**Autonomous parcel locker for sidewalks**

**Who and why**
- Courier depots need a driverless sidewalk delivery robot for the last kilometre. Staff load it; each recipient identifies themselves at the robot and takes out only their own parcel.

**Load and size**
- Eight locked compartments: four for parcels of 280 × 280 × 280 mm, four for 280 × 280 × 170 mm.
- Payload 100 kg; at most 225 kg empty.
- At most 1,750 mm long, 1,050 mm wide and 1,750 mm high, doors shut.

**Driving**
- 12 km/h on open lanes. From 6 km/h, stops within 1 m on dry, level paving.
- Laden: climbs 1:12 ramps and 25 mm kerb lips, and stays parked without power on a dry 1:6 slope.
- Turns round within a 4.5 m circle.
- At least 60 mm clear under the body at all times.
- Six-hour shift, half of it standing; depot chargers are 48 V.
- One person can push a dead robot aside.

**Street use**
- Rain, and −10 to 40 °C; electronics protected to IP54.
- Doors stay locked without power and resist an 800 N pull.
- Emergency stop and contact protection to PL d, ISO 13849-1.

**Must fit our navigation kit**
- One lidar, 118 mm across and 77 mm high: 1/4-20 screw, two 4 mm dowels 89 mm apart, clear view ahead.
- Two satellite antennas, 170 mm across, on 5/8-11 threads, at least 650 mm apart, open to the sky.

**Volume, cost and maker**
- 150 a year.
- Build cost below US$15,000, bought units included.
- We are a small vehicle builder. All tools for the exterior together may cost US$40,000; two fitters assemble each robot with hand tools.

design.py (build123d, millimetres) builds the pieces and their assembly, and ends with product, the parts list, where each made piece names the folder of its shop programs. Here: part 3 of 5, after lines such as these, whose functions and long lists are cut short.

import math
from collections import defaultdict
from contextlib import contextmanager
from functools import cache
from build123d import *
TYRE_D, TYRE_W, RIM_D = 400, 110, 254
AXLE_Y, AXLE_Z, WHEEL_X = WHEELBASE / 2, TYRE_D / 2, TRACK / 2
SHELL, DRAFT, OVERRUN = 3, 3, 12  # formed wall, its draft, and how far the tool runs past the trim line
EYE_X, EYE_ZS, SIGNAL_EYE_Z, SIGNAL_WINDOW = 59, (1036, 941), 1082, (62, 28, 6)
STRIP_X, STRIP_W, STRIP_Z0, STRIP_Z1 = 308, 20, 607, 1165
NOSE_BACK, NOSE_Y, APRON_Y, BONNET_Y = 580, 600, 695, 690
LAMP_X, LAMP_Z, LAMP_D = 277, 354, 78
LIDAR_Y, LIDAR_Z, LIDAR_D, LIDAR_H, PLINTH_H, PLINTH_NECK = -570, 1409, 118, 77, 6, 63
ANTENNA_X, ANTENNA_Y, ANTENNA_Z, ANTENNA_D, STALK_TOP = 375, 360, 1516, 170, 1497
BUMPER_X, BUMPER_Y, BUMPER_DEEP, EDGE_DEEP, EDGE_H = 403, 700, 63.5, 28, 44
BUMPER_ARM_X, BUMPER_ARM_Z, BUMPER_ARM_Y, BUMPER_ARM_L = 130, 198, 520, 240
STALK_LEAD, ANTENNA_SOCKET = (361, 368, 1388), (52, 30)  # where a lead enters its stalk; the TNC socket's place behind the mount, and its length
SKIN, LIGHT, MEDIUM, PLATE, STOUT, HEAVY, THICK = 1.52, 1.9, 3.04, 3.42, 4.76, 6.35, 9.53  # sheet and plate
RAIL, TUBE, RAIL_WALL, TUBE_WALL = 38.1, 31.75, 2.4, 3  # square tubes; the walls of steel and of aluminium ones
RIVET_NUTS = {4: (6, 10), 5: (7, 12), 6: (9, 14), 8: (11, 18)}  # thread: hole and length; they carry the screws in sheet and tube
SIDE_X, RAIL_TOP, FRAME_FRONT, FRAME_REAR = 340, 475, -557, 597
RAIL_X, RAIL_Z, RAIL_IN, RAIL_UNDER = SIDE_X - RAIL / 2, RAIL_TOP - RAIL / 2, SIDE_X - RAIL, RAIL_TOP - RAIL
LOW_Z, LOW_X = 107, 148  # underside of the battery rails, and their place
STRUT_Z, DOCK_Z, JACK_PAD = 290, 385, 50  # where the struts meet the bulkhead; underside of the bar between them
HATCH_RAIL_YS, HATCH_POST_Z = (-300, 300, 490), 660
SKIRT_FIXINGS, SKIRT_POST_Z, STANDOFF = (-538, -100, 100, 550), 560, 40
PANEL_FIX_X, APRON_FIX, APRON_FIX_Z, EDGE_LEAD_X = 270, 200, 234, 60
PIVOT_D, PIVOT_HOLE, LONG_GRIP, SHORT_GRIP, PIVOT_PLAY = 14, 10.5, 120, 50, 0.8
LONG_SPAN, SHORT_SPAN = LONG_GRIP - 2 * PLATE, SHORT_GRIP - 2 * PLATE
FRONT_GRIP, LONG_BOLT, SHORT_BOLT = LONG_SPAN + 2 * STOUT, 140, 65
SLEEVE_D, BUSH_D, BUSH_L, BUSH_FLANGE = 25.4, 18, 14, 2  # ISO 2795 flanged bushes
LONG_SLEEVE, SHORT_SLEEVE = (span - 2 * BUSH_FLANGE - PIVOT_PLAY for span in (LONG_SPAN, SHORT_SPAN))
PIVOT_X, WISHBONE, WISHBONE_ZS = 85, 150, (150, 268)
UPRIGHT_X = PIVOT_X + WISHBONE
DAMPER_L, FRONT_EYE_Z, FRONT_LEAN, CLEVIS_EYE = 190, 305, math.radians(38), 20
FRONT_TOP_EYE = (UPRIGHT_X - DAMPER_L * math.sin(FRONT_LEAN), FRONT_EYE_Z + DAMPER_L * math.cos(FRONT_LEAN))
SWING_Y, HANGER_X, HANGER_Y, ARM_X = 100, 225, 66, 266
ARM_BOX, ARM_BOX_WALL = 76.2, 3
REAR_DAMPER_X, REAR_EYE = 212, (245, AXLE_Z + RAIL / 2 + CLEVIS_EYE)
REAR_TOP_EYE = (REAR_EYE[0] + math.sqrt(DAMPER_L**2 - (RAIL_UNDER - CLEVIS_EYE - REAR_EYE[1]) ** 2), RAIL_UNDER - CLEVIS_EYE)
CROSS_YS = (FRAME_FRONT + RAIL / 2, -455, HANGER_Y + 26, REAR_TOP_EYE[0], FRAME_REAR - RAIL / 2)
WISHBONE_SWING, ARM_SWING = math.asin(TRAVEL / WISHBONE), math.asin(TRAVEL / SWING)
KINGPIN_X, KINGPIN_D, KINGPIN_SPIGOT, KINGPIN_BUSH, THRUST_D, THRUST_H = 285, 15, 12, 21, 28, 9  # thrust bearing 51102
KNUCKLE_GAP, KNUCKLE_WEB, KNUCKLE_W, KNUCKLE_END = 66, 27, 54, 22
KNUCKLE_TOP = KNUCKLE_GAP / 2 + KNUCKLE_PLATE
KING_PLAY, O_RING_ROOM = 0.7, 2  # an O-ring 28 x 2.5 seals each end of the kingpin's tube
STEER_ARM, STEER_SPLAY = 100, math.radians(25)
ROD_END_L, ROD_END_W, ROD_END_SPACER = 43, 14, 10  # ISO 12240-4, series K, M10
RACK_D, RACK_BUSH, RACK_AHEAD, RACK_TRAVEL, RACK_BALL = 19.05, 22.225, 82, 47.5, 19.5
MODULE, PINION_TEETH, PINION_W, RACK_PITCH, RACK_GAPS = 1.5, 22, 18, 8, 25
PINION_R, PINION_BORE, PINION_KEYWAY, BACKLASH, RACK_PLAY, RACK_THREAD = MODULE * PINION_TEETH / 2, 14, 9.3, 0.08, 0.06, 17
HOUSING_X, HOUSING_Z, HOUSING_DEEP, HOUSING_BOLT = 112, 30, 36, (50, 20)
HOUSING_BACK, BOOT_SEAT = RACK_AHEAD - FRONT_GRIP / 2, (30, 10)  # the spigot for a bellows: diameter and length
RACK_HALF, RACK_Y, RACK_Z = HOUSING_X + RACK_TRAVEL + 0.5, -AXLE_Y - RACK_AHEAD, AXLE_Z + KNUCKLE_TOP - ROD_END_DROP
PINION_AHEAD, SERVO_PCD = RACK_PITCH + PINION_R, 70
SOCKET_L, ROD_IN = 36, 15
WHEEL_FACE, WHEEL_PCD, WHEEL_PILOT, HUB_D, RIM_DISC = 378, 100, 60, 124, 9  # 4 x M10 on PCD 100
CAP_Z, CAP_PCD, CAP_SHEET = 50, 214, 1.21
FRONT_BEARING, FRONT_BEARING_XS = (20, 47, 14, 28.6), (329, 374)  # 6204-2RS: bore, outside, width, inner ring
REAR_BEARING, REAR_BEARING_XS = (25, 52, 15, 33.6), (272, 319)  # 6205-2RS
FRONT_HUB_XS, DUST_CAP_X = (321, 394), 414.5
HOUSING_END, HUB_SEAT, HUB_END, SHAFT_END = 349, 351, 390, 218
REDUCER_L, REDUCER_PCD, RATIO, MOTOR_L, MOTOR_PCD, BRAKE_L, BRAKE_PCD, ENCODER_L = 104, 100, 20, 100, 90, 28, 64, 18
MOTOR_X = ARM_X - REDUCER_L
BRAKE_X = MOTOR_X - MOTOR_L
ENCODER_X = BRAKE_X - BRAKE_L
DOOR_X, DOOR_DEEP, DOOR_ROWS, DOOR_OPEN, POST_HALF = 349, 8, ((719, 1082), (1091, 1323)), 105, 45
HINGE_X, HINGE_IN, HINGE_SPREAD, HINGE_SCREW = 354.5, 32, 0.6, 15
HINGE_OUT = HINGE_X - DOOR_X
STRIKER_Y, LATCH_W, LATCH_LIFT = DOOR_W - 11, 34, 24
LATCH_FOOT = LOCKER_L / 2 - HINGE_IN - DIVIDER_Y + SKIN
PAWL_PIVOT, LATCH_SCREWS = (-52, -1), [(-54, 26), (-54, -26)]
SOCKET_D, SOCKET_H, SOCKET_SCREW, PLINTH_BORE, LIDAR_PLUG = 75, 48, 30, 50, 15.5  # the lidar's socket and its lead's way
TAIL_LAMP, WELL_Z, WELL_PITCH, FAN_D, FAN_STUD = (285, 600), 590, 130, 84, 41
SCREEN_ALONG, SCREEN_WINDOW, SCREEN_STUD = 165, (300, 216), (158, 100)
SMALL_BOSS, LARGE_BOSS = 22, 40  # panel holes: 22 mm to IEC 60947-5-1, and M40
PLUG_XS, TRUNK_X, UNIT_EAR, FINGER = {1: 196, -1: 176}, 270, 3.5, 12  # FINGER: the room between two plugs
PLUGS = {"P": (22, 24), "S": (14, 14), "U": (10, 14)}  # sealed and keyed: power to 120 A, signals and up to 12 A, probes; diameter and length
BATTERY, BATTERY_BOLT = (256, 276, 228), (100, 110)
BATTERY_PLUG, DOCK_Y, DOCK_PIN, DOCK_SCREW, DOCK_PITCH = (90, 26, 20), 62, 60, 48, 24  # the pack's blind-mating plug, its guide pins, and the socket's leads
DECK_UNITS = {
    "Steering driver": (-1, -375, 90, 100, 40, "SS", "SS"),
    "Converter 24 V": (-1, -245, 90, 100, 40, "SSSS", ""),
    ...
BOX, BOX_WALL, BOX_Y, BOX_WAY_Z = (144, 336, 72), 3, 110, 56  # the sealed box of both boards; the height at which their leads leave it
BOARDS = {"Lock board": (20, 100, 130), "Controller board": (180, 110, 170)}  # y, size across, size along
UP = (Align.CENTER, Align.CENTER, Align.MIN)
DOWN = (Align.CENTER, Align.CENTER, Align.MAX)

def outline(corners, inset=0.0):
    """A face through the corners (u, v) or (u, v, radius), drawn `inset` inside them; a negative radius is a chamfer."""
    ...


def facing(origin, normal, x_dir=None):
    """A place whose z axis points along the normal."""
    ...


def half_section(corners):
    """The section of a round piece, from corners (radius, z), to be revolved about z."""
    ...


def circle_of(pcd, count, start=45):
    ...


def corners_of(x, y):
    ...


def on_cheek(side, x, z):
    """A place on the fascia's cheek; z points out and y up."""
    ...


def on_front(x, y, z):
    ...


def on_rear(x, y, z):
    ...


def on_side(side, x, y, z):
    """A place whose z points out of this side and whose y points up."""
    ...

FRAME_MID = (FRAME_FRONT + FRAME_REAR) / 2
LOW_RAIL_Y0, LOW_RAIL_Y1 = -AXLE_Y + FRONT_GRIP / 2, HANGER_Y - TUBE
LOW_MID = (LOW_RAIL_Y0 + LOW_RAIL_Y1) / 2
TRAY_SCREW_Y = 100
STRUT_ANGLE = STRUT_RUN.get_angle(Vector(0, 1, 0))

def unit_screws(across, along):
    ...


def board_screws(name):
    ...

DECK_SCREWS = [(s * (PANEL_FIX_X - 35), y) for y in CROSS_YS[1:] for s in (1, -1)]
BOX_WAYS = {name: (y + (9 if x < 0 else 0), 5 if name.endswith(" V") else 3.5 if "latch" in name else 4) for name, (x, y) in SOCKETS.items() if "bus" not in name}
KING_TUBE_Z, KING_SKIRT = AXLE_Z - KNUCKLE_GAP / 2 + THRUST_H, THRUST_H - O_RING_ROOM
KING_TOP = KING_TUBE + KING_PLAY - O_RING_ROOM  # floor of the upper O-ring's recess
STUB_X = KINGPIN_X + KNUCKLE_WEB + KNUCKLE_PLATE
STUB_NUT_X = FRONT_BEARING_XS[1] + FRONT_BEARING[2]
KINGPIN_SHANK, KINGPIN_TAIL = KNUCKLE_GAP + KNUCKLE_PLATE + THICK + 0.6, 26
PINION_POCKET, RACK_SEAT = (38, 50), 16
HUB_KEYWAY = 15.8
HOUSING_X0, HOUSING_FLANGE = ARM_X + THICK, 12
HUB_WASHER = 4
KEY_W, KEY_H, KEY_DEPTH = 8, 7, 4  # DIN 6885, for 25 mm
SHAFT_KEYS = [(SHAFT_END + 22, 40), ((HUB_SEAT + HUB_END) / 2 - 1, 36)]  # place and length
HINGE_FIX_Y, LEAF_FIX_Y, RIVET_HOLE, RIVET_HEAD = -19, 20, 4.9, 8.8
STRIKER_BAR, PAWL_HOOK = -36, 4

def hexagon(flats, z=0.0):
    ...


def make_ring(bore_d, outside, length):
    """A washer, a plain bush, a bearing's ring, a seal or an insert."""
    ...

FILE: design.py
# ---------------------------------------------------------------- bought units: wheels and running gear
@cache
def make_tyre():
    """z = 0 is its middle plane."""
    r, bead, half = TYRE_D / 2, RIM_D / 2, TYRE_W / 2
    wall = [(bead, 42), (bead + 11, 42), (bead + 20, half, 14), (r - 14, half, 30), (r, half - 11, 22)]
    grooves = [c for z in (22, 0, -22) for c in ((r, z + 2.5), (r - 5, z + 2), (r - 5, z - 2), (r, z - 2.5))]
    room = [(bead, 34), (bead + 14, 34), (bead + 24, half - 7, 10), (r - 13, half - 7, 22)]
    other = lambda side: [(c[0], -c[1], *c[2:]) for c in reversed(side)]
    with BuildPart() as tyre:
        revolve(half_section([*wall, *grooves, *other(wall), *other(room)[::-1], *room[::-1]]), Axis.Z)
        with PolarLocations(r, 30), Locations(Pos(0, 0, 43) * Rot(20, 0, 0), Pos(0, 0, -43) * Rot(-20, 0, 0)):  # shoulder tread
            Box(11, 4, 28, mode=Mode.SUBTRACT)
    return tyre.part


@cache
def make_rim():
    bead, face = RIM_D / 2, WHEEL_FACE - WHEEL_X
    with BuildPart() as rim:
        revolve(half_section([(WHEEL_PILOT / 2, face), (70, face), (bead - 6, face + 4), (bead - 6, -46), (bead + 9, -46), (bead + 9, -42), (bead, -42), (bead, 42), (bead + 9, 42), (bead + 9, 44.5),
                              (bead - 6, 44.5), (bead - 6, face + RIM_DISC), (WHEEL_PILOT / 2, face + RIM_DISC)]), Axis.Z)
        with Locations(*circle_of(WHEEL_PCD, 4)):
            Hole(5.5)
        with Locations(*circle_of(188, 6, 0)):
            Hole(19)
        with Locations(*[(x, y, CAP_Z) for x, y in circle_of(CAP_PCD, 3, 90)]):
            Cylinder(6, CAP_Z - face - RIM_DISC + 1, align=DOWN)
            Hole(2, 12)
    return rim.part


def damper_travel(lever, eye, top, swing):
    """How far a damper shortens and lengthens when its lower eye swings to either end."""
    lengths = [(top - (eye + Vector(*lever).rotate(Axis.Z, math.degrees(a)) - Vector(*lever))).length for a in (swing, -swing)]
    return DAMPER_L - lengths[0], lengths[1] - DAMPER_L


STROKES = {
    "front": damper_travel((WISHBONE, 0), Vector(UPRIGHT_X, FRONT_EYE_Z), Vector(*FRONT_TOP_EYE), WISHBONE_SWING),
    "rear": damper_travel((REAR_EYE[0] - SWING_Y, REAR_EYE[1] - AXLE_Z), Vector(*REAR_EYE), Vector(*REAR_TOP_EYE), ARM_SWING),
}
SPRING_SEAT, PISTON_Z = 34, 126


def damper_eye(z):
    with BuildPart() as eye:
        with Locations(on_side(1, 0, 0, z)):
            Cylinder(13, 22)
            Cylinder(10, SHORT_SPAN - 0.3)
            Hole(PIVOT_D / 2 + 0.02)
    return eye.part


@cache
def make_damper_body(axle):
    """z = 0 is the lower eye, as it stands; the piston stops at both ends of the bore."""
    bump, droop = STROKES[axle]
    seat = DAMPER_L - SPRING_SEAT
    with BuildPart() as body:
        revolve(half_section([(5.05, 88), (14, 88), (14, seat), (24, seat), (24, seat + 5), (14, seat + 5), (14, DAMPER_L - 18), (8, DAMPER_L - 14), (8, DAMPER_L - 9), (0, DAMPER_L - 9),
                              (0, PISTON_Z + 10 + bump), (11, PISTON_Z + 10 + bump), (11, PISTON_Z - droop), (5.05, PISTON_Z - droop)]), Axis.Z)
        add(damper_eye(DAMPER_L))
    return body.part


@cache
def make_damper_rod():
    with BuildPart() as rod:
        revolve(half_section([(0, 9), (8, 9), (8, SPRING_SEAT - 10), (24, SPRING_SEAT - 4), (24, SPRING_SEAT), (12, SPRING_SEAT), (9, SPRING_SEAT + 20), (5, SPRING_SEAT + 20),
                              (5, PISTON_Z), (10.95, PISTON_Z), (10.95, PISTON_Z + 10), (0, PISTON_Z + 10)]), Axis.Z)
        add(damper_eye(0))
    return rod.part


@cache
def make_coil_spring(length):
    return make_ring(34, 48, length)


@cache
def make_inner_ball():
    """The stud of an axial ball joint; z = 0 lies on the rack's end."""
    with BuildPart() as stud:
        Cylinder(5, 14, align=DOWN)
        extrude(hexagon(19), amount=5)
        Cylinder(4, RACK_BALL, align=UP)
        with Locations((0, 0, RACK_BALL)):
            Sphere(8)
    return stud.part


@cache
def make_inner_socket():
    with BuildPart() as socket:
        revolve(half_section([(0, 0), (4.2, -3), (8.5, -4), (11.5, -2), (11.5, 10), (8, 16), (8, SOCKET_L), (5, SOCKET_L), (5, SOCKET_L - 20), (0, SOCKET_L - 20)]), Axis.Z)
        Sphere(8.04, mode=Mode.SUBTRACT)
    return socket.part


@cache
def make_rod_end():
    """ISO 12240-4, series K, M10; the shank points along z and the eye along x."""
    with BuildPart() as end:
        with Locations(on_side(1, 0, 0, 0)):
            Cylinder(14, 10.5)
        revolve(half_section([(0, 12), (5, 12), (7.5, 18), (7.5, ROD_END_L - 6.5), (9.5, ROD_END_L - 6.5), (9.5, ROD_END_L), (5, ROD_END_L), (5, ROD_END_L - 20), (0, ROD_END_L - 20)]), Axis.Z)
        Sphere(9.56, mode=Mode.SUBTRACT)
    return end.part


@cache
def make_rod_end_ball():
    with BuildPart() as ball:
        Sphere(9.52)
        Box(20, 20, ROD_END_W, mode=Mode.INTERSECT)
        Hole(5.02)
    return ball.part


@cache
def make_cone_spacer():
    """Gives a rod end room to tilt; z = 0 lies on the ball."""
    with BuildPart() as cone:
        revolve(half_section([(5.05, 0), (6.4, 0), (6.4, 2), (9, ROD_END_SPACER - 2), (9, ROD_END_SPACER), (5.05, ROD_END_SPACER)]), Axis.Z)
    return cone.part


BOOT_FROM, BOOT_L = HOUSING_X - BOOT_SEAT[1], 86
BOOT_CUFFS, BOOT_WALL, BOOT_FOLDS, BOOT_PITCH = (BOOT_SEAT[0] / 2 - 0.45, 11.45), 1.4, 11, 6  # the cuffs' inner radii first
CLAMP_W, CLAMP_BAND, CLAMP_EAR, CLAMP_BITE = 7, 0.6, (8, 3), 0.1  # stepless ear clamps


@cache
def make_bellows():
    """z = 0 is its wide end; it is clamped on the housing's spigot and on the ball joint's socket, and so covers the rack and the ball."""
    wide, narrow = BOOT_CUFFS
    inner = [(wide, 0), (wide, 9), *[((17.8, 13)[k % 2], 13 + BOOT_PITCH / 2 * k) for k in range(2 * BOOT_FOLDS - 1)], (narrow, BOOT_L - 8), (narrow, BOOT_L)]
    with BuildPart() as bellows:
        revolve(half_section([*inner, *[(r + BOOT_WALL, z) for r, z in reversed(inner)]]), Axis.Z)
    return bellows.part


@cache
def make_ear_clamp(cuff):
    """Pinched shut on a cuff of the bellows; its ear points down, where pincers reach it."""
    inside, (ear_w, ear_h) = cuff + BOOT_WALL - CLAMP_BITE, CLAMP_EAR
    with BuildPart() as clamp:
        with BuildSketch():
            Circle(inside + CLAMP_BAND)
            with Locations((0, -inside - ear_h / 2)):
                SlotOverall(ear_w, ear_h)
                SlotOverall(ear_w - 2 * CLAMP_BAND, ear_h - 2 * CLAMP_BAND, mode=Mode.SUBTRACT)
            Circle(inside, mode=Mode.SUBTRACT)
            with Locations((0, -inside)):
                Rectangle(1, ear_h, mode=Mode.SUBTRACT)
        extrude(amount=CLAMP_W)
    return clamp.part


SERVO_H, SERVO_FLANGE = 168, 6


@cache
def make_steering_servo():
    """Gearhead, motor and absolute encoder; z = 0 is its flange."""
    with BuildPart() as servo:
        revolve(half_section([(8.6, -3), (18.98, -3, -0.5), (18.98, 0), (28, 0), (28, 66), (27, 66), (27, 68), (28, 68), (28, 140), (25, 142), (25, SERVO_H, -2), (0, SERVO_H), (0, 20), (8.6, 20)]), Axis.Z)
        with BuildSketch():
            RectangleRounded(62, 62, 6)
            Circle(20, mode=Mode.SUBTRACT)
            with Locations(*circle_of(SERVO_PCD, 4)):
                Circle(2.75, mode=Mode.SUBTRACT)
        extrude(amount=SERVO_FLANGE)
        with Locations(*[on_side(-1, 20, 0, z) for z in (105, 152)]):
            Cylinder(7, 20, align=UP)
    return servo.part


@cache
def make_steering_output():
    end = -HOUSING_Z - PINION_W / 2 + 0.5
    with BuildPart() as shaft:
        revolve(half_section([(2.5, end), (6.99, end, -0.5), (6.99, PINION_W / 2 - HOUSING_Z), (8.5, PINION_W / 2 - HOUSING_Z), (8.5, 19.9), (0, 19.9), (0, end + 14), (2.5, end + 14)]), Axis.Z)
        with Locations((6.5, 0, -HOUSING_Z)):  # its key
            Box(5, 4.98, 14)
    return shaft.part


# The parts of a rear drive have z along the axle, pointing out, and y up.
@cache
def make_reducer():
    """z = 0 is its output flange."""
    with BuildPart() as case:
        revolve(half_section([(20.1, -4.2), (34, -4.2), (34, 0), (58, 0), (58, -14), (45, -14), (45, 12 - REDUCER_L), (35, 12 - REDUCER_L), (35, 3 - REDUCER_L), (20.1, 3 - REDUCER_L),
                              (20.1, -76), (24.1, -76), (24.1, -10), (20.1, -10)]), Axis.Z)
        with BuildSketch(Plane.XY.offset(-REDUCER_L)):
            RectangleRounded(82, 82, 8)
            Circle(35, mode=Mode.SUBTRACT)
            with Locations(*circle_of(MOTOR_PCD, 4)):
                Circle(3, mode=Mode.SUBTRACT)
        extrude(amount=12)
        with Locations(*[(x, y, -REDUCER_L) for x, y in circle_of(MOTOR_PCD, 4)]):
            Cylinder(3, 15, align=UP, mode=Mode.SUBTRACT)
        with Locations(*circle_of(REDUCER_PCD, 4)):
            Hole(4, 14)
    return case.part


@cache
def make_reducer_output():
    """The planet carrier, with its hollow shaft."""
    with BuildPart() as output:
        revolve(half_section([(12.5, -4.2, -0.5), (20, -4.2), (20, -10.1), (24, -10.1), (24, -64), (6.3, -64), (6.3, -52), (0, -52), (0, -48.5), (12.5, -48.5)]), Axis.Z)
        Box(HUB_KEYWAY, KEY_W, 48.5, align=(Align.MIN, Align.CENTER, Align.MAX), mode=Mode.SUBTRACT)
    return output.part


@cache
def make_reducer_input():
    """The sun gear, with its coupling."""
    with BuildPart() as coupling:
        revolve(half_section([(0, -52.3), (6, -52.3), (6, -64.3), (24, -64.3), (24, -75.9), (20, -75.9), (20, 5 - REDUCER_L), (7, 5 - REDUCER_L, -0.5), (7, 32 - REDUCER_L), (0, 32 - REDUCER_L)]), Axis.Z)
        with Locations((0, 0, 32 - REDUCER_L)):
            Box(9.3, 5, 30, align=(Align.MIN, Align.CENTER, Align.MAX), mode=Mode.SUBTRACT)
    return coupling.part


@cache
def make_motor_stator():
    """An 80 mm frame with its bearings; z = 0 is its flange."""
    with BuildPart() as stator:
        with BuildSketch():
            RectangleRounded(80, 80, 8)
            with Locations(*circle_of(MOTOR_PCD, 4)):
                Circle(3.3, mode=Mode.SUBTRACT)
        extrude(amount=-9)
        with BuildSketch():
            add(outline([(x, y, -25) for x, y in corners_of(40, 40)]))
        extrude(amount=-MOTOR_L)
        Cylinder(34.98, 2.8, align=UP)
        revolve(half_section([(0, 3), (7.05, 3), (7.05, -14), (23, -14), (23, 14 - MOTOR_L), (6.05, 14 - MOTOR_L), (6.05, -MOTOR_L), (0, -MOTOR_L)]), Axis.Z, mode=Mode.SUBTRACT)
        with Locations(*[(x, y, -MOTOR_L) for x, y in circle_of(BRAKE_PCD, 3, 30)]):
            Cylinder(2, 10, align=UP, mode=Mode.SUBTRACT)
        with Locations(facing((0, 38, -60), (0, 1, 0))):  # plug
            Cylinder(11, 20, align=UP)
    return stator.part


@cache
def make_motor_rotor():
    tail = -MOTOR_L - BRAKE_L - 14
    with BuildPart() as rotor:
        revolve(half_section([(0, 30), (6.99, 30, -0.5), (6.99, -14.1), (11, -14.1), (11, -17), (22.5, -17), (22.5, 17 - MOTOR_L), (11, 17 - MOTOR_L), (11, 14.1 - MOTOR_L), (6, 14.1 - MOTOR_L), (6, tail, -0.5), (0, tail)]), Axis.Z)
        with Locations((6.5, 0, 18)):  # its key
            Box(5, 4.98, 18)
        with Locations((5, 0, -MOTOR_L)):  # the flat that drives the brake's disc and the encoder
            Box(4, 14, 60, align=(Align.MIN, Align.CENTER, Align.MAX), mode=Mode.SUBTRACT)
    return rotor.part


def flatted_disc(outside, thick):
    with BuildPart() as disc:
        with BuildSketch():
            Circle(6.01)
            split(bisect_by=Plane.YZ.offset(5.01), keep=Keep.BOTTOM)
        hole = extrude(amount=-thick, mode=Mode.PRIVATE)
        Cylinder(outside / 2, thick, align=DOWN)
        add(hole, mode=Mode.SUBTRACT)
    return disc.part


ENCODER_SCREW, BRAKE_PLUG, BRAKE_CAM = 25, (-16, 50, -19), (16, 56, -19)


@cache
def make_brake():
    """Coil, springs, plates, and a cam that a Bowden cable turns to lift the plate by hand; z = 0 lies on the motor."""
    with BuildPart() as brake:
        revolve(half_section([(10, 0), (38, 0), (38, -BRAKE_L, -1), (10, -BRAKE_L), (10, -11.2), (27.5, -11.2), (27.5, -3.8), (10, -3.8)]), Axis.Z)
        with Locations(*circle_of(BRAKE_PCD, 3, 30)):
            Hole(2.25)
        with Locations(*[(s * ENCODER_SCREW, 0, -BRAKE_L) for s in (1, -1)]):
            Cylinder(1.5, 8, align=UP, mode=Mode.SUBTRACT)
        with Locations(facing(BRAKE_PLUG, (0, -1, 0))):
            Cylinder(5, 19, align=UP)
        with Locations(facing(BRAKE_CAM, (0, -1, 0))):
            Cylinder(4, 12, align=UP)  # the cable's adjuster
            with Locations((0, 0, 12)):
                Box(12, 14, 14, align=UP)
    return brake.part


@cache
def make_brake_disc():
    return flatted_disc(54, 7)


@cache
def make_encoder():
    with BuildPart() as encoder:
        with BuildSketch():
            SlotCenterToCenter(2 * ENCODER_SCREW, 10)
            with Locations((ENCODER_SCREW, 0), (-ENCODER_SCREW, 0)):
                Circle(1.7, mode=Mode.SUBTRACT)
        extrude(amount=-3)
        Cylinder(21, ENCODER_L, align=DOWN)
        revolve(half_section([(0, 0), (6.5, 0), (6.5, -5.8), (17, -5.8), (17, -11.2), (6.5, -11.2), (6.5, -16), (0, -16)]), Axis.Z, mode=Mode.SUBTRACT)
        with Locations(facing((0, 19, -11), (0, 1, 0))):  # plug
            Cylinder(5, 14, align=UP)
    return encoder.part


@cache
def make_encoder_disc():
    return flatted_disc(33, 5)

# ---------------------------------------------------------------- bought units: doors
@cache
def make_hinge_block():
    """The fixed half of a spring hinge, with its staked pin."""
    foot, back = SIDE_X - HINGE_X, 2 - HINGE_IN
    with BuildPart() as block:
        with BuildSketch():
            add(outline([(foot, back), (0, back, 2), (0, -5.8), (foot, -5.8)]))
        extrude(amount=24, both=True)
        with Locations((0, 0, 17), (0, 0, -17)):
            Cylinder(5.2, 14)
            Box(5.2, 7, 14, align=(Align.MAX, Align.MAX, Align.CENTER))
        Cylinder(2.5, 30)
        with Locations(*[on_side(1, 0, HINGE_FIX_Y, s * HINGE_SCREW) for s in (1, -1)]):
            CounterSinkHole(RIVET_HOLE / 2, RIVET_HEAD / 2, 20, 100)
    return block.part


@cache
def make_hinge_leaf():
    """The moving half; its tab meets the block when the door is wide open."""
    stop = math.radians(DOOR_OPEN - 90)
    with BuildPart() as leaf:
        with BuildSketch():
            Circle(5.2)
            add(outline([(0, 0), (9.5 * math.cos(stop), 9.5 * math.sin(stop)), (4, 8), (-0.5, 10), (-HINGE_OUT, 10), (-HINGE_OUT, 2)]))
            Circle(2.55, mode=Mode.SUBTRACT)
        extrude(amount=9.8, both=True)
        with BuildSketch(Plane.YZ.offset(-HINGE_OUT)), Locations((18, 0)):
            RectangleRounded(22, 48, 4)
            with Locations(*[(LEAF_FIX_Y - 18, s * HINGE_SCREW) for s in (1, -1)]):
                Circle(2, mode=Mode.SUBTRACT)
        extrude(amount=5)
    return leaf.part


@cache
def make_latch():
    """Solenoid, return spring, sensor and case; x and z as on the door, and y = 0 lies on the divider."""
    mid = STRIKER_Y - LATCH_FOOT
    with BuildPart() as case:
        with BuildSketch(Plane.XZ), Locations((-54, 0)):
            RectangleRounded(70, 64, 4)
        extrude(amount=-LATCH_W)
        with Locations((-31, mid, 0)):  # the striker's mouth
            Box(26, 24, 7, mode=Mode.SUBTRACT)
        with Locations((-44, mid, -PAWL_HOOK - 0.05)):  # the pawl's room; its floor is the stop that the spring holds the hook on
            Box(46, 6.4, 28, align=UP, mode=Mode.SUBTRACT)
        with Locations(on_front(PAWL_PIVOT[0], mid, PAWL_PIVOT[1])):
            Cylinder(6.3, 6.4, mode=Mode.SUBTRACT)
            Cylinder(2.5, 8)
        with Locations(*[on_front(x, 0, z) for x, z in LATCH_SCREWS]):
            Hole(2, 9)
        with Locations(on_side(-1, 89, LATCH_W / 2, 0)):  # plug
            Cylinder(5, 8, align=UP)
    return case.part


@cache
def make_pawl():
    """The striker lifts its ramp as the door shuts. The pivot lies 1 below the striker's line, so a pull on the door turns the hook further in."""
    (x, z), face, hook = PAWL_PIVOT, STRIKER_BAR + 0.25, PAWL_HOOK
    with BuildPart() as pawl:
        with BuildSketch(Plane.XZ):
            with Locations(PAWL_PIVOT):
                Circle(6)
            add(outline([(x, z), (x + 5.5, z), (x + 7, hook), (face, hook), (face, -hook), (-33, -hook), (-23, hook), (-23, 7), (-30, 10), (x + 4, 10), (x - 4, z + 4)]))
            with Locations(PAWL_PIVOT):
                Circle(2.55, mode=Mode.SUBTRACT)
        extrude(amount=3, both=True)
    return pawl.part


# ---------------------------------------------------------------- bought units: sensors, lamps and electrics
@cache
def make_lidar():
    """Base and cap, joined by the rotor's column; 1/4-20 thread, two dowel holes and an M12 socket."""
    r = LIDAR_D / 2
    with BuildPart() as lidar:
        revolve(half_section([(3.175, 0), (r, 0), (r, 3), (r - 12, 3), (r - 12, 52), (r, 52), (r, LIDAR_H, 9), (0, LIDAR_H), (0, 10), (3.175, 10)]), Axis.Z)
        with Locations((0, 44.5), (0, -44.5)):
            Cylinder(2.02, 5, align=UP, mode=Mode.SUBTRACT)
        with Locations((LIDAR_PLUG, 0)):
            Cylinder(7, 16, align=DOWN)
    return lidar.part


@cache
def make_lidar_window():
    return make_ring(LIDAR_D - 24, LIDAR_D, 49)


@cache
def make_lidar_screw():
    with BuildPart() as screw:
        revolve(half_section([(0, -12.7), (3.175, -12.7, -0.6), (3.175, 0), (4.75, 0), (4.75, 6.35, -0.6), (0, 6.35)]), Axis.Z)
        extrude(hexagon(4.76, 6.35), amount=-3.5, mode=Mode.SUBTRACT)
    return screw.part


@cache
def make_antenna():
    r = ANTENNA_D / 2
    with BuildPart() as antenna:
        revolve(half_section([(7.9375, 0), (30, 0), (r - 10, 6), (r, 12, 3), (r, 20, 5), (r - 25, 29, 80), (20, 32, 200), (0, 32), (0, 18), (7.9375, 18)]), Axis.Z)
        with Locations((0, ANTENNA_SOCKET[0], 6)):  # TNC socket and plug
            Cylinder(7, ANTENNA_SOCKET[1], align=DOWN)
    return antenna.part


@cache
def make_puck():
    """The mobile link's antenna; it sends through the plastic roof."""
    with BuildPart() as puck:
        revolve(half_section([(0, 0), (40, 0), (40, 16, 8), (0, 18)]), Axis.Z)
    return puck.part


BEHIND_MAST = 4 + SHELL + LIGHT  # from the floor of the face's recess to the mast's inner face


@cache
def make_stereo_camera():
    """z = 0 lies behind the mast's face."""
    with BuildPart() as camera:
        with BuildSketch():
            RectangleRounded(160, 40, 6)
        extrude(amount=-34)
        with Locations((EYE_X, 0), (-EYE_X, 0)):
            Cylinder(12, BEHIND_MAST + 3, align=UP)
        with Locations((EYE_X, 0, BEHIND_MAST + 3), (-EYE_X, 0, BEHIND_MAST + 3)):
            Hole(8, 1.5)
        with Locations((30, 0), (-30, 0)):
            Hole(2, 9)
    return camera.part


@cache
def make_signal_camera():
    with BuildPart() as camera:
        with BuildSketch():
            RectangleRounded(100, 34, 5)
        extrude(amount=-40)
        with BuildSketch():
            RectangleRounded(60, 26, 5)
        extrude(amount=BEHIND_MAST + 3)
        with Locations((0, 0, BEHIND_MAST + 3)):
            Hole(9, 2)
        with Locations((42, 0), (-42, 0)):
            Hole(2, 9)
    return camera.part


@cache
def make_receiver():
    with BuildPart() as receiver:
        with BuildSketch():
            RectangleRounded(120, 80, 6)
        extrude(amount=-34)
        with Locations((52, 0), (-52, 0)):
            Hole(2, 9)
        with Locations(*[facing((x, 40, -20), (0, 1, 0)) for x in (-20, 20)]):
            Cylinder(5, 10, align=UP)
    return receiver.part


def panel_unit(boss, length, front):
    """A unit that goes into a round hole: its boss below z = 0, and the corners of what shows."""
    with BuildPart() as unit:
        revolve(half_section([(0, -length), (boss / 2, -length, -0.8), (boss / 2, 0), *front]), Axis.Z)
    return unit.part


@cache
def make_lamp():
    r = LAMP_D / 2
    return panel_unit(LARGE_BOSS, 24, [(r, 0), (r, 6, 2), (r - 6, 6), (r - 6, 4), (r - 18, 9, 30), (8, 10), (7, 12), (0, 12)])


@cache
def make_probe(wall):
    """Its collar's barb snaps behind a wall this thick."""
    r = SMALL_BOSS / 2
    with BuildPart() as probe:
        revolve(half_section([(0, -26), (r - 0.1, -26, -0.8), (r - 0.1, -wall - 4), (r + 0.4, -wall - 0.15), (r - 0.1, -wall - 0.15), (r - 0.1, 0), (16, 0), (16, 3, 2), (8, 3), (8, 2.5), (0, 2.5)]), Axis.Z)
    return probe.part


@cache
def make_round_camera():
    return panel_unit(SMALL_BOSS, 30, [(20, 0), (20, 14, 6), (9, 14), (9, 12), (0, 14)])


@cache
def make_stop_button():
    return panel_unit(SMALL_BOSS, 44, [(15, 0), (15, 10), (9, 10), (9, 16), (20, 16), (20, 28, 7), (0, 30)])


@cache
def make_main_switch():
    with BuildPart() as switch:
        add(panel_unit(SMALL_BOSS, 40, [(30, 0), (30, 8, 3), (0, 8)]))
        with BuildSketch():
            SlotOverall(50, 12)
        extrude(amount=24)
    return switch.part


@cache
def make_brake_release():
    """A T-handle, locked by a key, that pulls both brakes' Bowden cables and stays out; its switch keeps the drives off."""
    with BuildPart() as handle:
        add(panel_unit(SMALL_BOSS, 40, [(22, 0), (22, 5, 2), (9, 5), (9, 18), (0, 18)]))
        with BuildSketch(Plane.XY.offset(18)):
            SlotOverall(70, 20)
        extrude(amount=12)
        with Locations((0, 0, 30)):  # keyway
            Box(2, 8, 10, mode=Mode.SUBTRACT)
    return handle.part


@cache
def make_charge_socket():
    return panel_unit(LARGE_BOSS, 36, [(28, 0), (28, 4), (24, 4), (24, 16, 3), (0, 16)])


@cache
def make_scanner():
    return panel_unit(LARGE_BOSS, 40, [(27, 0), (27, 5, 2), (18, 5), (18, 3), (0, 3)])


@cache
def make_speaker():
    with BuildPart() as speaker:
        add(panel_unit(LARGE_BOSS, 26, [(27, 0), (27, 5, 2), (0, 5)]))
        with Locations((0, 0, 5)), GridLocations(0, 6, 1, 5):
            Box(28, 2.5, 4, mode=Mode.SUBTRACT)
    return speaker.part


@cache
def make_kerb_camera():
    with BuildPart() as camera:
        with BuildSketch(Plane.YZ):
            add(outline([(-11, 0), (19, 0), (19, 52, 4), (-22, 48, 8), (-22, 26)]))
        extrude(amount=19, both=True)
        Cylinder(6, 16, align=DOWN)
        with Locations((0, -2, 52)):
            Hole(8, 4)
    return camera.part


@cache
def make_light_strip():
    """The left one; it is bonded behind its slot by a flange that lies on the cheek."""
    seat = Plane(on_cheek(1, STRIP_X, (STRIP_Z0 + STRIP_Z1) / 2))
    with BuildPart() as strip:
        with BuildSketch(Plane.XZ), Locations((STRIP_X, (STRIP_Z0 + STRIP_Z1) / 2)):
            RectangleRounded(STRIP_W - 1, STRIP_Z1 - STRIP_Z0 - 1, 4.5)
        extrude(amount=700)
        split(bisect_by=seat.offset(1), keep=Keep.BOTTOM)
        split(bisect_by=seat.offset(-SHELL), keep=Keep.TOP)
        with BuildSketch(seat.offset(-SHELL)):
            add(outline([(x, y, -16) for x, y in corners_of(18, (STRIP_Z1 - STRIP_Z0) / 2 + 2)]))
        extrude(amount=-7)
    return strip.part


@cache
def make_safety_edge():
    """A hollow rubber profile with a contact strip; y = 0 is its back."""
    half = EDGE_H / 2
    profile = [(0, -half), (EDGE_DEEP, 3 - half, 14), (EDGE_DEEP, half - 3, 14), (0, half)]
    with BuildPart() as edge:
        with BuildSketch(Plane.YZ):
            add(outline(profile))
        extrude(amount=BUMPER_X, both=True)
        with BuildSketch(Plane.YZ):
            add(outline(profile, 4))
        extrude(amount=BUMPER_X - 4, both=True, mode=Mode.SUBTRACT)
        with Locations(on_front(-EDGE_LEAD_X, 0, 0)):
            Hole(2.5, 5)
    return edge.part


@cache
def make_screen():
    wide, high = SCREEN_WINDOW
    with BuildPart() as screen:
        with BuildSketch():
            RectangleRounded(wide + 34, high + 30, 10)
        extrude(amount=6)
        with BuildSketch(Plane.XY.offset(5)):
            Rectangle(wide - 30, high - 24)
        extrude(amount=1, mode=Mode.SUBTRACT)
        with BuildSketch():
            RectangleRounded(wide - 2, high - 2, 8)
        extrude(amount=-38)
        with Locations(*corners_of(*SCREEN_STUD)):
            Cylinder(2, 12, align=DOWN)
    return screen.part


@cache
def make_fan():
    with BuildPart() as fan:
        with BuildSketch():
            RectangleRounded(104, 104, 8)
        extrude(amount=12)
        Cylinder(FAN_D / 2, 32, align=DOWN)
        Cylinder(FAN_D / 2 - 3, 32, align=DOWN, mode=Mode.SUBTRACT)
        with Locations((0, 0, -32)):
            Cylinder(16, 32, align=UP)
        with GridLocations(0, 10, 1, 7):  # louvres over the filter
            Box(76, 5, 30, mode=Mode.SUBTRACT)
        with Locations(*corners_of(FAN_STUD, FAN_STUD)[::2]):
            Cylinder(2, 12, align=DOWN)
    return fan.part


@cache
def make_battery():
    wide, long, high = BATTERY
    with BuildPart() as battery:
        with BuildSketch():
            RectangleRounded(wide, long, 10)
        extrude(amount=high)
        with Locations(*corners_of(*BATTERY_BOLT)):
            Cylinder(3, 12, align=UP, mode=Mode.SUBTRACT)
        with Locations((0, DOCK_Y, high)):
            Box(*BATTERY_PLUG, align=UP)
        with Locations(*[(s * DOCK_PIN, DOCK_Y, high) for s in (1, -1)]):
            add(Solid.revolve(half_section([(0, 0), (4, 0), (4, 32), (1.5, 40), (0, 40)]), 360, Axis.Z))
    return battery.part


@cache
def make_battery_socket():
    """Its contacts float by 2 mm, and the pack's guide pins find them; z = 0 lies under the dock bar."""
    wide, long, high = BATTERY_PLUG
    pack = LOW_Z + BATTERY[2] - DOCK_Z
    with BuildPart() as socket:
        with BuildSketch():
            RectangleRounded(2 * DOCK_PIN + 20, 38, 5)
        extrude(amount=pack + 4)
        with Locations((0, 0, pack)):
            Box(wide + 0.6, long + 0.6, high + 1, align=UP, mode=Mode.SUBTRACT)
        with Locations(*[(s * DOCK_PIN, 0, pack) for s in (1, -1)]):
            Cylinder(4.2, 42, align=UP, mode=Mode.SUBTRACT)
            Cone(10, 4, 10, align=UP, mode=Mode.SUBTRACT)
        with Locations((DOCK_SCREW, 0), (-DOCK_SCREW, 0)):
            Hole(2.5, 12)
        with GridLocations(DOCK_PITCH, 0, 3, 1):  # glands
            Cylinder(9, 12, align=UP)
    return socket.part


def plug_spots(name, inward=False):
    """The plugs on one face of a deck unit, as (y, z, diameter, length): in one row, or two if they are many."""
    high, kinds = DECK_UNITS[name][4], DECK_UNITS[name][5 + inward]
    rows = 2 if len(kinds) > 4 else 1
    pitches = [PLUGS[kind][0] + FINGER for kind in kinds[::rows]]
    ys = [sum(pitches[:k]) + pitch / 2 - sum(pitches) / 2 for k, pitch in enumerate(pitches)]
    return [(ys[k // rows], high / 2 + (k % 2 - 0.5) * (rows - 1) * pitches[0], *PLUGS[kind]) for k, kind in enumerate(kinds)]


@cache
def make_deck_unit(name):
    """A sealed case with ears and keyed plugs."""
    _, _, across, along, high, _, _ = DECK_UNITS[name]
    with BuildPart() as unit:
        with BuildSketch(), Locations((-across / 2, 0)):
            RectangleRounded(across, along + 26, 4)
        extrude(amount=UNIT_EAR)
        with BuildSketch(), Locations((-across / 2, 0)):
            RectangleRounded(across, along, 3)
        extrude(amount=high)
        with Locations(*unit_screws(across, along)):
            Hole(2.25)
        if "driver" in name or "Converter" in name or name == "Computer":
            with Locations((-across / 2, 0, high)), GridLocations(12, 0, int(across / 12) - 1, 1):
                Box(7, along, 16, mode=Mode.SUBTRACT)
        for x, way, inward in ((0, 1, False), (-across, -1, True)):
            for y, z, d, length in plug_spots(name, inward):
                with Locations(facing((x, y, z), (way, 0, 0))):
                    Cylinder(d / 2, length, align=UP)
    return unit.part


BOX_SCREWS, BOX_RIM = corners_of(BOX[0] / 2 - 7, BOX[1] / 2 - 7), BOX[2] - BOX_WALL
BOX_NOTCH, BOX_NOTCH_AT = (BOX_WALL, 292, 23), (BOX[0] / 2 - BOX_WALL / 2, 6, BOX_RIM)


@cache
def make_board_box():
    """The boards' standoffs hold it to the deck; one wall is notched for the strip that seals the leads."""
    with BuildPart() as box:
        with BuildSketch():
            RectangleRounded(*BOX[:2], 7)
        extrude(amount=BOX_RIM)
        with BuildSketch(Plane.XY.offset(BOX_WALL)):
            RectangleRounded(BOX[0] - 2 * BOX_WALL, BOX[1] - 2 * BOX_WALL, 4)
            with Locations(*BOX_SCREWS):
                Circle(5.5, mode=Mode.SUBTRACT)
        extrude(amount=BOX_RIM, mode=Mode.SUBTRACT)
        with Locations(*[(x, y, BOX_RIM) for x, y in BOX_SCREWS]):
            Hole(2, 10)
        with Locations(*[(x, BOARDS[name][0] - BOX_Y + y) for name in BOARDS for x, y in board_screws(name)]):
            Hole(1.7)
        with Locations(BOX_NOTCH_AT):
            Box(*BOX_NOTCH, align=DOWN, mode=Mode.SUBTRACT)
    return box.part


@cache
def make_box_lid():
    with BuildPart() as lid:
        with BuildSketch():
            RectangleRounded(*BOX[:2], 7)
            with Locations(*BOX_SCREWS):
                Circle(2.25, mode=Mode.SUBTRACT)
        extrude(amount=BOX_WALL)
    return lid.part


@cache
def make_box_strip():
    """Rubber, slit from its top to each way; it straddles the box's wall, and the lid presses it shut."""
    _, long, high = BOX_NOTCH
    with BuildPart() as strip:
        with Locations(BOX_NOTCH_AT):
            Box(*BOX_NOTCH, align=DOWN)
            with GridLocations(BOX_WALL + 2, 0, 2, 1):
                Box(2, long + 4, high + 2, align=DOWN)
        for y, d in BOX_WAYS.values():
            with Locations(on_side(1, BOX[0] / 2, y - BOX_Y, BOX_WAY_Z)):
                Hole(d / 2)
    return strip.part


@cache
def make_rivet_nut(d, closed=False):
    """A blind rivet nut with a flush head; z = 0 is the face of the wall."""
    hole, length = RIVET_NUTS[d]
    with BuildPart() as nut:
        Cylinder(hole / 2, length + (2 if closed else 0), align=DOWN)
        Hole(d / 2, length)
    return nut.part


@cache
def make_blind_rivet():
    """Countersunk, with its mandrel locked in; it swells to fill its hole. z = 0 is the top of its head."""
    r, length = RIVET_HOLE / 2, HINGE_X - SIDE_X + TUBE_WALL + 5
    with BuildPart() as rivet:
        revolve(half_section([(0, -0.4), (1.5, -0.4), (1.5, 0), (RIVET_HEAD / 2, 0), (r, (r - RIVET_HEAD / 2) / math.tan(math.radians(50))), (r, -length, -0.5), (0, -length)]), Axis.Z)
    return rivet.part


@cache
def make_insert():
    with BuildPart() as insert:
        Cylinder(2.5, 8, align=DOWN)
        Hole(2)
    return insert.part


# ---------------------------------------------------------------- where each copy stands, and the order in which it goes in
PLACES, BODIES, JOINS, ORDER = defaultdict(list), defaultdict(list), [], []
JOINTS, LOOPS, COUPLES, DRIVES, STOPS, SPRINGS, BENDS, WHEELS = [], [], [], [], [], [], [], []
X, Y, Z = Vector(1, 0, 0), Vector(0, 1, 0), Vector(0, 0, 1)
SIDES = ((1, "left"), (-1, "right"))
FLIP = Rot(180, 0, 0)
open_steps, open_body = [ORDER], ["chassis"]


def xyz(vector):
    return [round(v, 4) for v in Vector(vector)]


def along(place, way):
    """A direction given in a place's own axes."""
    return (place * Pos(*way)).position - place.position


def copy(piece, place, body=None):
    PLACES[piece].append(place)
    name = f"{piece}-{len(PLACES[piece])}"
    BODIES[body or open_body[-1]].append(name)
    return name


def step(names, way=None, travel=0, **how):
    """`way` is the side that they come from, or a list of moves from their place outward."""
    if isinstance(way, list):
        how["path"] = [xyz(move) for move in way]
    elif way is not None and open_steps[-1]:
        how.update({"from": xyz(way), "travel": travel})
    open_steps[-1].append({"put": names, **how})
    return names


def put(piece, place, way=None, travel=60, **joins):
    """One copy, which comes along its own z unless a way is given; weld=[...], press=[...] and so on name what it is joined to."""
    name = copy(piece, place)
    step([name], along(place, Z) if way is None else way, travel)
    JOINS.extend([name, other, kind] for kind, others in joins.items() for other in others)
    return name


def put_all(piece, places, travel=40, way=None, **joins):
    """Copies that all come the same way, in one step."""
    names = step([copy(piece, place) for place in places], way or along(places[0], Z), travel)
    JOINS.extend([name, other, kind] for name in names for kind, others in joins.items() for other in others)
    return names


@contextmanager
def bench(name, way=None, travel=0, **how):
    """What is put inside is built aside, and then goes in as one."""
    open_steps.append([])
    yield
    ORDER.append({"group": name, "steps": open_steps.pop()})
    if open_steps[-1] is ORDER and not any("put" in s for s in ORDER):
        way = None
    step(["@" + name], way, travel, **how)


@contextmanager
def moving(body):
    open_body.append(body)
    yield
    open_body.pop()


def joint(name, kind, on, moves, at, axis, **more):
    JOINTS.append({"name": name, "type": kind, "on": on, "moves": moves, "at": xyz(at), "axis": xyz(axis), **more})


def turned_for(side):
    return Rot(0, 0, 90 - 90 * side)


def rivet_nuts(d, places, piece):
    return put_all(f"Rivet nut M{d}", places, 20, crimp=[piece])


def pivot_bolt(place, grip, *further):
    """A bolt whose head lies on this place, and its lock nut; both may need further moves to get there."""
    length = SHORT_BOLT if grip == SHORT_GRIP else LONG_BOLT
    put(f"Cap screw M10x{length}", place, [along(place, Z) * (length + 3), *further])
    put("Lock nut M10", place * Pos(0, 0, -grip) * FLIP, [along(place, Z) * (grip - length - 0.5), *further])


def bushes(sleeve_copy, place, length, fork_body):
    """Two greased bushes with their seals, and the inner sleeve that the fork clamps."""
    for end in (place, place * FLIP):
        put("Pivot bush", end * Pos(0, 0, length / 2), travel=20, press=[sleeve_copy])
        put("V-ring", end * Pos(0, 0, length / 2 + BUSH_FLANGE + PIVOT_PLAY / 2), travel=20, press=[sleeve_copy])
    with moving(fork_body):
        put("Long inner sleeve" if length == LONG_SLEEVE else "Short inner sleeve", place, travel=length + 20)


def bearing(number, place, way, travel, inner_body, outer_body, seat):
    inner, outer = copy(f"Bearing {number} inner", place, inner_body), copy(f"Bearing {number} outer", place, outer_body)
    step([inner, outer], way, travel)
    JOINS.append([outer, seat, "press"])
    return inner


def damper(axle, corner, lower, upper, axis, carrier, way):
    """A coil-over unit between an eye on the carrier and one on the frame, with an inner sleeve in each."""
    place, line = facing(lower, upper - lower, axis), (upper - lower).normalized()
    tube, rod = f"{corner} damper", f"{corner} damper rod"
    names = [copy(f"{axle.title()} damper body", place, tube), copy(f"{axle.title()} damper rod", place, rod), copy(f"{axle.title()} spring", place * Pos(0, 0, SPRING_SEAT), tube)]
    with bench(tube, way, 220):
        step(names)
        with moving(carrier):
            put("Short inner sleeve", facing(lower, axis))
        with moving("chassis"):
            put("Long inner sleeve" if axle == "front" else "Short inner sleeve", facing(upper, axis), travel=100)
            for side in (axis, -axis) if axle == "front" else ():
                put("Damper spacer", facing(upper + side * SHORT_SPAN / 2, side))
    joint(f"{corner} damper swing", "hinge", "chassis", tube, upper, axis)
    joint(f"{corner} damper stroke", "slide", tube, rod, lower + line * PISTON_Z, line, range=[-round(STROKES[axle][1], 2), round(STROKES[axle][0], 2)])
    LOOPS.append({"between": [rod, carrier], "at": xyz(lower), "axis": xyz(axis)})
    SPRINGS.append({"copy": names[2], "from": [rod, xyz(lower + line * SPRING_SEAT)], "to": [tube, xyz(upper - line * SPRING_SEAT)]})
    return names


def travel_stops(name, swing, names):
    limit = round(math.degrees(swing), 2)
    STOPS.extend({"joint": name, "at": at, "between": [names[1], names[0]]} for at in (-limit, limit))
    return [-limit, limit]


def panel_fit(piece, place, nut, wall=SHELL):
    """A unit in a round hole, and its ring nut behind."""
    name = put(piece, place)
    put(nut, place * Pos(0, 0, -wall) * FLIP, travel=50)
    return name


# Each screw without a lock nut goes in with medium threadlocker or, in and near plastics, a nylon patch.
# The frame is MIG welded in a jig, then powder coated.
dock = Pos(0, LOW_MID + DOCK_Y, DOCK_Z)
with bench("frame"):
    left_rail = put("Left side rail", Pos(RAIL_X, FRAME_MID, RAIL_Z))
    crosses = [put("Cross tube", Pos(0, y, RAIL_Z) * turned_for(1 if y < 400 else -1), -X, weld=[left_rail]) for y in CROSS_YS]
    bulkheads = [put("Bulkhead", on_front(0, y, 0), -X, weld=[left_rail]) for y in (-AXLE_Y - LONG_SPAN / 2, LOW_RAIL_Y0)]
    right_rail = put("Right side rail", Pos(-RAIL_X, FRAME_MID, RAIL_Z), -X, weld=crosses + bulkheads)
    put("Bulkhead tie", Pos(0, -AXLE_Y, LOW_Z + 3 + TUBE / 2), -Z, weld=bulkheads)
    struts = [put("Strut", Pos(s * LOW_X, LOW_RAIL_Y0, STRUT_Z) * Rot(STRUT_ANGLE, 0, 0), -Z, weld=[bulkheads[1], crosses[2]]) for s in (1, -1)]
    put("Dock bar", dock, weld=struts)
    hangers = [put("Hanger", Pos(s * HANGER_X, HANGER_Y, 0), -Z, weld=[crosses[2]]) for s in (1, -1)]
    low_cross = put("Low cross tube", Pos(0, HANGER_Y - TUBE / 2, LOW_Z + TUBE / 2), -Z, weld=hangers)
    low_tubes = [put("Battery rail", Pos(s * LOW_X, LOW_MID, LOW_Z + TUBE / 2), -Z, weld=[low_cross, bulkheads[1]]) for s in (1, -1)]
    aprons = []
    for s in (1, -1):
        put("Damper clevis", Pos(s * REAR_DAMPER_X, REAR_TOP_EYE[0], RAIL_UNDER) * FLIP, -Z, weld=[crosses[3]])
    for way, cross, y in ((-1, crosses[0], CROSS_YS[0]), (1, crosses[-1], CROSS_YS[-1])):
        arms = []
        for s in (1, -1):
            upright = put("Bumper post", Pos(s * BUMPER_ARM_X, y, BUMPER_ARM_Z + TUBE / 2), -Z, weld=[cross])
            arms.append(put("Bumper arm", Pos(s * BUMPER_ARM_X, way * BUMPER_ARM_Y, BUMPER_ARM_Z) * turned_for(way), -Z, weld=[upright]))
        aprons.append(put("Apron plate", (on_rear if way > 0 else on_front)(0, way * (APRON_Y - SHELL - PLATE), BUMPER_ARM_Z + TUBE / 2), Z, weld=arms))
    for s, rail, low_tube in zip((1, -1), (left_rail, right_rail), low_tubes):
        rivet_nuts(5, [on_side(s, SIDE_X, y, RAIL_Z) for y in SKIRT_FIXINGS + HATCH_RAIL_YS], rail)
        rivet_nuts(6, [Pos(s * LOW_X, LOW_MID + k * TRAY_SCREW_Y, LOW_Z) * FLIP for k in (1, -1)], low_tube)
    for cross, y in zip(crosses[1:], CROSS_YS[1:]):
        rivet_nuts(5, [Pos(*at, RAIL_TOP) for at in DECK_SCREWS if at[1] == y], cross)
    for on_end, way, y, cross, apron in zip((on_front, on_rear), (-1, 1), (FRAME_FRONT, FRAME_REAR), (crosses[0], crosses[-1]), aprons):
        rivet_nuts(5, [on_end(s * PANEL_FIX_X, y, RAIL_Z) for s in (1, -1)], cross)
        rivet_nuts(5, [on_end(s * APRON_FIX, way * (APRON_Y - SHELL), APRON_FIX_Z) for s in (1, -1)], apron)
put("Battery socket", dock, -Z)
put_all("Cap screw M5x12", [dock * Pos(s * DOCK_SCREW, 0, STOUT) for s in (1, -1)])

# Rear corners: a trailing arm with its own drive, brake and encoder
for s, hand in SIDES:
    arm_body, wheel_body, rotor_body = f"{hand} trailing arm", f"{hand} rear wheel", f"{hand} rotor"
    out, axle = X * s, lambda x: on_side(s, x, AXLE_Y, AXLE_Z)
    pivot = on_side(s, HANGER_X, SWING_Y, AXLE_Z)
    with moving(arm_body), bench(f"{hand} rear corner", -Z, 200):
        with bench(f"{hand} trailing arm"):
            tube = put("Long sleeve", pivot)
            plate = put("Trailing arm", facing((s * ARM_X, SWING_Y, AXLE_Z), out, Y), weld=[tube])
            box = put("Arm box", Pos(s * (ARM_X - ARM_BOX / 2), SWING_Y, AXLE_Z), -out, 110, weld=[tube, plate])
            put("Damper clevis", Pos(s * REAR_DAMPER_X, REAR_EYE[0], AXLE_Z + RAIL / 2), weld=[box])
        bushes(tube, pivot, LONG_SLEEVE, "chassis")
        with bench(f"{hand} wheel bearing", out, 80):
            housing = put("Bearing housing", axle(HOUSING_X0))
            rings = [bearing(6205, axle(REAR_BEARING_XS[0]), out, 80, wheel_body, arm_body, housing)]
            put("Rear outer spacer", axle(REAR_BEARING_XS[0] + REAR_BEARING[2]))
            with moving(wheel_body):
                put("Rear inner spacer", axle(REAR_BEARING_XS[0] + REAR_BEARING[2]))
            rings.append(bearing(6205, axle(REAR_BEARING_XS[1]), out, 40, wheel_body, arm_body, housing))
            put("Circlip 52", axle(REAR_BEARING_XS[1] + REAR_BEARING[2]), snap=[housing])
            put("Shaft seal", axle(HOUSING_END - 7), press=[housing])
            with moving(wheel_body):
                shaft = put("Wheel shaft", axle(0), -out, 170, press=rings)
                put("Seal sleeve", axle(REAR_BEARING_XS[1] + REAR_BEARING[2]), travel=90)
                for at, length in SHAFT_KEYS:
                    seat = axle(at) * Pos(REAR_BEARING[0] / 2 - KEY_DEPTH, 0) * facing((0, 0, 0), X, Y)
                    put(f"Key 8x{length}", seat, [along(axle(0), X) * 5, out * math.copysign(70, at - ARM_X)], press=[shaft])
        with bench(f"{hand} drive", -out, 60):
            gears = step([copy("Reducer", axle(ARM_X)), copy("Reducer output", axle(ARM_X), wheel_body), copy("Reducer input", axle(ARM_X), rotor_body)])
            motor = step([copy("Motor stator", axle(MOTOR_X)), copy("Motor rotor", axle(MOTOR_X), rotor_body)], -out, 50)
            put_all("Cap screw M6x20", [axle(MOTOR_X - 9) * Pos(x, y) * FLIP for x, y in circle_of(MOTOR_PCD, 4)])
            step([copy("Brake", axle(BRAKE_X)), copy("Brake disc", axle(BRAKE_X - 4), rotor_body)], -out, 60)
            put_all("Cap screw M4x35", [axle(ENCODER_X) * Pos(x, y) * FLIP for x, y in circle_of(BRAKE_PCD, 3, 30)], 50)
            step([copy("Encoder", axle(ENCODER_X)), copy("Encoder disc", axle(ENCODER_X - 6), rotor_body)], -out, 30)
            put_all("Cap screw M3x8", [axle(ENCODER_X - 3) * Pos(k * ENCODER_SCREW, 0) * FLIP for k in (1, -1)])
        put_all("Cap screw M8x35", [axle(HOUSING_X0 + HOUSING_FLANGE) * Pos(x, y) for x, y in circle_of(REDUCER_PCD, 4)], 120)
        with moving(wheel_body):
            put("Rear hub", axle(WHEEL_FACE))
            put("Hub washer", axle(HUB_END))
            put("Lock nut M16", axle(HUB_END + HUB_WASHER))
    pivot_bolt(pivot * Pos(0, 0, LONG_GRIP / 2), LONG_GRIP)
    eyes = [Vector(s * REAR_DAMPER_X, *eye) for eye in (REAR_EYE, REAR_TOP_EYE)]
    unit = damper("rear", f"{hand} rear", *eyes, X, arm_body, [(0, -90, 15), Z * 330])
    with moving(arm_body):
        pivot_bolt(facing(eyes[0] - out * SHORT_GRIP / 2, -out), SHORT_GRIP, Z * 280)
    pivot_bolt(facing(eyes[1] - out * SHORT_GRIP / 2, -out), SHORT_GRIP, Y * 50, Z * 100)
    joint(f"{hand} rear suspension", "hinge", "chassis", arm_body, pivot.position, X, range=travel_stops(f"{hand} rear suspension", ARM_SWING, unit))
    joint(wheel_body, "hinge", arm_body, wheel_body, (s * 310, AXLE_Y, AXLE_Z), X)
    joint(rotor_body, "hinge", arm_body, rotor_body, (s * 130, AXLE_Y, AXLE_Z), X)
    COUPLES.append({"follows": rotor_body, "drive": wheel_body, "ratio": RATIO, "between": [gears[2], gears[1]], "unit": True})
    DRIVES.append({"joint": wheel_body, "by": motor, "rated": 45, "peak": 113, "speed": 1200, "brake": True})

# Front corners: two equal wishbones, an upright, a knuckle on a kingpin, a hub
for s, hand in SIDES:
    out, corner = X * s, Pos(0, -AXLE_Y, 0) * turned_for(s)
    upright_body, knuckle_body, wheel_body = f"{hand} upright", f"{hand} knuckle", f"{hand} front wheel"
    axle, kingpin = lambda x: on_side(s, x, -AXLE_Y, AXLE_Z), corner * Pos(KINGPIN_X, 0, 0)
    for level, z in zip(("lower", "upper"), WISHBONE_ZS):
        inner, outer = on_rear(s * PIVOT_X, -AXLE_Y, z), on_rear(s * UPRIGHT_X, -AXLE_Y, z)
        with moving(f"{hand} {level} wishbone"), bench(f"{hand} {level} wishbone", out, 200):
            web = put("Wishbone web", corner * Pos(PIVOT_X, 0, z))
            sleeves = put("Long sleeve", inner, -out, weld=[web]), put("Short sleeve", outer, out, weld=[web])
            bushes(sleeves[0], inner, LONG_SLEEVE, "chassis")
            bushes(sleeves[1], outer, SHORT_SLEEVE, upright_body)
        pivot_bolt(inner * Pos(0, 0, FRONT_GRIP / 2), FRONT_GRIP)
    with moving(upright_body):
        with bench(upright_body, out, 80):
            tube = put("Kingpin tube", kingpin * Pos(0, 0, KING_TUBE_Z))
            box = put("Upright web", corner * Pos(UPRIGHT_X, 0, 0), -out, weld=[tube])
            for y, way in ((-SHORT_SPAN / 2, -Y), (SHORT_GRIP / 2, Y)):
                put("Upright cheek", corner * on_front(UPRIGHT_X, y, 0), way * s, weld=[tube, box])
            put("Kingpin bush", kingpin * Pos(0, 0, KING_TUBE_Z), -Z, press=[tube])
            put("Kingpin bush", kingpin * Pos(0, 0, KING_TUBE_Z + KING_TOP - 16), press=[tube])
            with moving(knuckle_body):
                put("Thrust bearing", kingpin * Pos(0, 0, KING_TUBE_Z - THRUST_H), -Z)
            for way in (1, -1):
                put("O-ring", kingpin * Pos(0, 0, AXLE_Z + way * (KNUCKLE_GAP - O_RING_ROOM) / 2), Z * way, 20)
        for z in WISHBONE_ZS:
            pivot_bolt(on_rear(s * UPRIGHT_X, -AXLE_Y + SHORT_GRIP / 2, z), SHORT_GRIP)
    eyes = [Vector(s * UPRIGHT_X, -AXLE_Y, FRONT_EYE_Z), Vector(s * FRONT_TOP_EYE[0], -AXLE_Y, FRONT_TOP_EYE[1])]
    unit = damper("front", f"{hand} front", *eyes, Y, upright_body, Z)
    with moving(upright_body):
        pivot_bolt(on_rear(*(eyes[0] + Y * SHORT_GRIP / 2)), SHORT_GRIP)
    pivot_bolt(on_rear(*(eyes[1] + Y * FRONT_GRIP / 2)), FRONT_GRIP)
    with moving(knuckle_body):
        with bench(knuckle_body, out, 80):
            clevis = put("Knuckle", kingpin * Pos(0, 0, AXLE_Z))
            stub = put("Stub axle", axle(STUB_X), weld=[clevis])
            put("Steering arm", Pos(s * KINGPIN_X, -AXLE_Y, AXLE_Z + KNUCKLE_TOP + THICK / 2) * Rot(0, 0, s * math.degrees(STEER_SPLAY) - 90), weld=[clevis])
        put("Kingpin", kingpin * Pos(0, 0, AXLE_Z - KNUCKLE_GAP / 2 + KINGPIN_SHANK), travel=115)
        put("Lock nut M12", kingpin * Pos(0, 0, AXLE_Z - KNUCKLE_TOP) * FLIP, travel=25)
    with moving(wheel_body), bench(f"{hand} front hub", out, 100):
        hub = put("Front hub", axle(WHEEL_FACE))
        bearing(6204, axle(FRONT_BEARING_XS[1]), out, 40, knuckle_body, wheel_body, hub)
        with moving(knuckle_body):
            put("Front inner spacer", axle(FRONT_BEARING_XS[0] + FRONT_BEARING[2]), -out)
        bearing(6204, axle(FRONT_BEARING_XS[0]), -out, 40, knuckle_body, wheel_body, hub)
        put("Hub seal", axle(FRONT_HUB_XS[0] + 0.5), -out, press=[hub])
    with moving(knuckle_body):
        put("Washer 16", axle(STUB_NUT_X))
        put("Lock nut M16", axle(STUB_NUT_X + 3))
    with moving(wheel_body):
        put("Dust cap", axle(FRONT_HUB_XS[1]), press=[hub])
    low, high = (Vector(s * PIVOT_X, -AXLE_Y, z) for z in WISHBONE_ZS)
    joint(f"{hand} front suspension", "hinge", "chassis", f"{hand} lower wishbone", low, -Y * s, range=travel_stops(f"{hand} front suspension", WISHBONE_SWING, unit))
    joint(f"{hand} upper wishbone", "hinge", "chassis", f"{hand} upper wishbone", high, -Y * s)
    joint(upright_body, "hinge", f"{hand} lower wishbone", upright_body, low + out * WISHBONE, Y * s)
    LOOPS.append({"between": [f"{hand} upper wishbone", upright_body], "at": xyz(high + out * WISHBONE), "axis": [0, 1, 0]})
    joint(f"{hand} kingpin", "hinge", upright_body, knuckle_body, (s * KINGPIN_X, -AXLE_Y, AXLE_Z), Z, range=[-28, 35] if s > 0 else [-35, 28])
    joint(wheel_body, "hinge", knuckle_body, wheel_body, (s * WHEEL_X, -AXLE_Y, AXLE_Z), X)

# Steering gear and tie rods
gear = Pos(0, RACK_Y, RACK_Z)
servo_seat = gear * Pos(0, -PINION_AHEAD, HOUSING_Z)
with bench("steering gear", [Y * -25, Z * -330]):
    rack_housing = put("Rack housing", gear)
    for s in (1, -1):
        put("Rack bush", gear * on_side(s, HOUSING_X - RACK_SEAT, 0, 0), press=[rack_housing])
    with moving("rack"):
        rack = put("Rack", gear, X, 280)
    with bench("steering servo", Z, 60):
        servo = step([copy("Steering servo", servo_seat), copy("Steering output", servo_seat, "pinion")])
        with moving("pinion"):
            pinion = put("Pinion", gear * Pos(0, -PINION_AHEAD), -Z)
            put("Washer 5", gear * Pos(0, -PINION_AHEAD, -PINION_W / 2) * FLIP)
            put("Cap screw M5x12", gear * Pos(0, -PINION_AHEAD, -PINION_W / 2 - 1.2) * FLIP)
    put_all("Cap screw M5x16", [servo_seat * Pos(x, y, SERVO_FLANGE) for x, y in circle_of(SERVO_PCD, 4)], 200)

housing_bolts = [gear * on_front(x, HOUSING_BACK - HOUSING_DEEP, z) for x, z in corners_of(*HOUSING_BOLT)]
put_all("Cap screw M6x50", housing_bolts, 60)
put_all("Lock nut M6", [at * Pos(0, 0, -HOUSING_DEEP - STOUT) * FLIP for at in housing_bolts], 14)
STEER_TURN = round(math.degrees(RACK_TRAVEL / PINION_R))
joint("steering", "hinge", "chassis", "pinion", (gear * Pos(0, -PINION_AHEAD)).position, -Z, range=[-STEER_TURN, STEER_TURN])
joint("rack", "slide", "chassis", "rack", gear.position, X, range=[-RACK_TRAVEL - 0.5, RACK_TRAVEL + 0.5])
COUPLES.append({"follows": "rack", "drive": "steering", "ratio": math.radians(PINION_R), "between": [rack, pinion]})
DRIVES.append({"joint": "steering", "by": servo, "rated": 13, "peak": 20, "speed": 360})  # the driver's current limit spares the knuckles
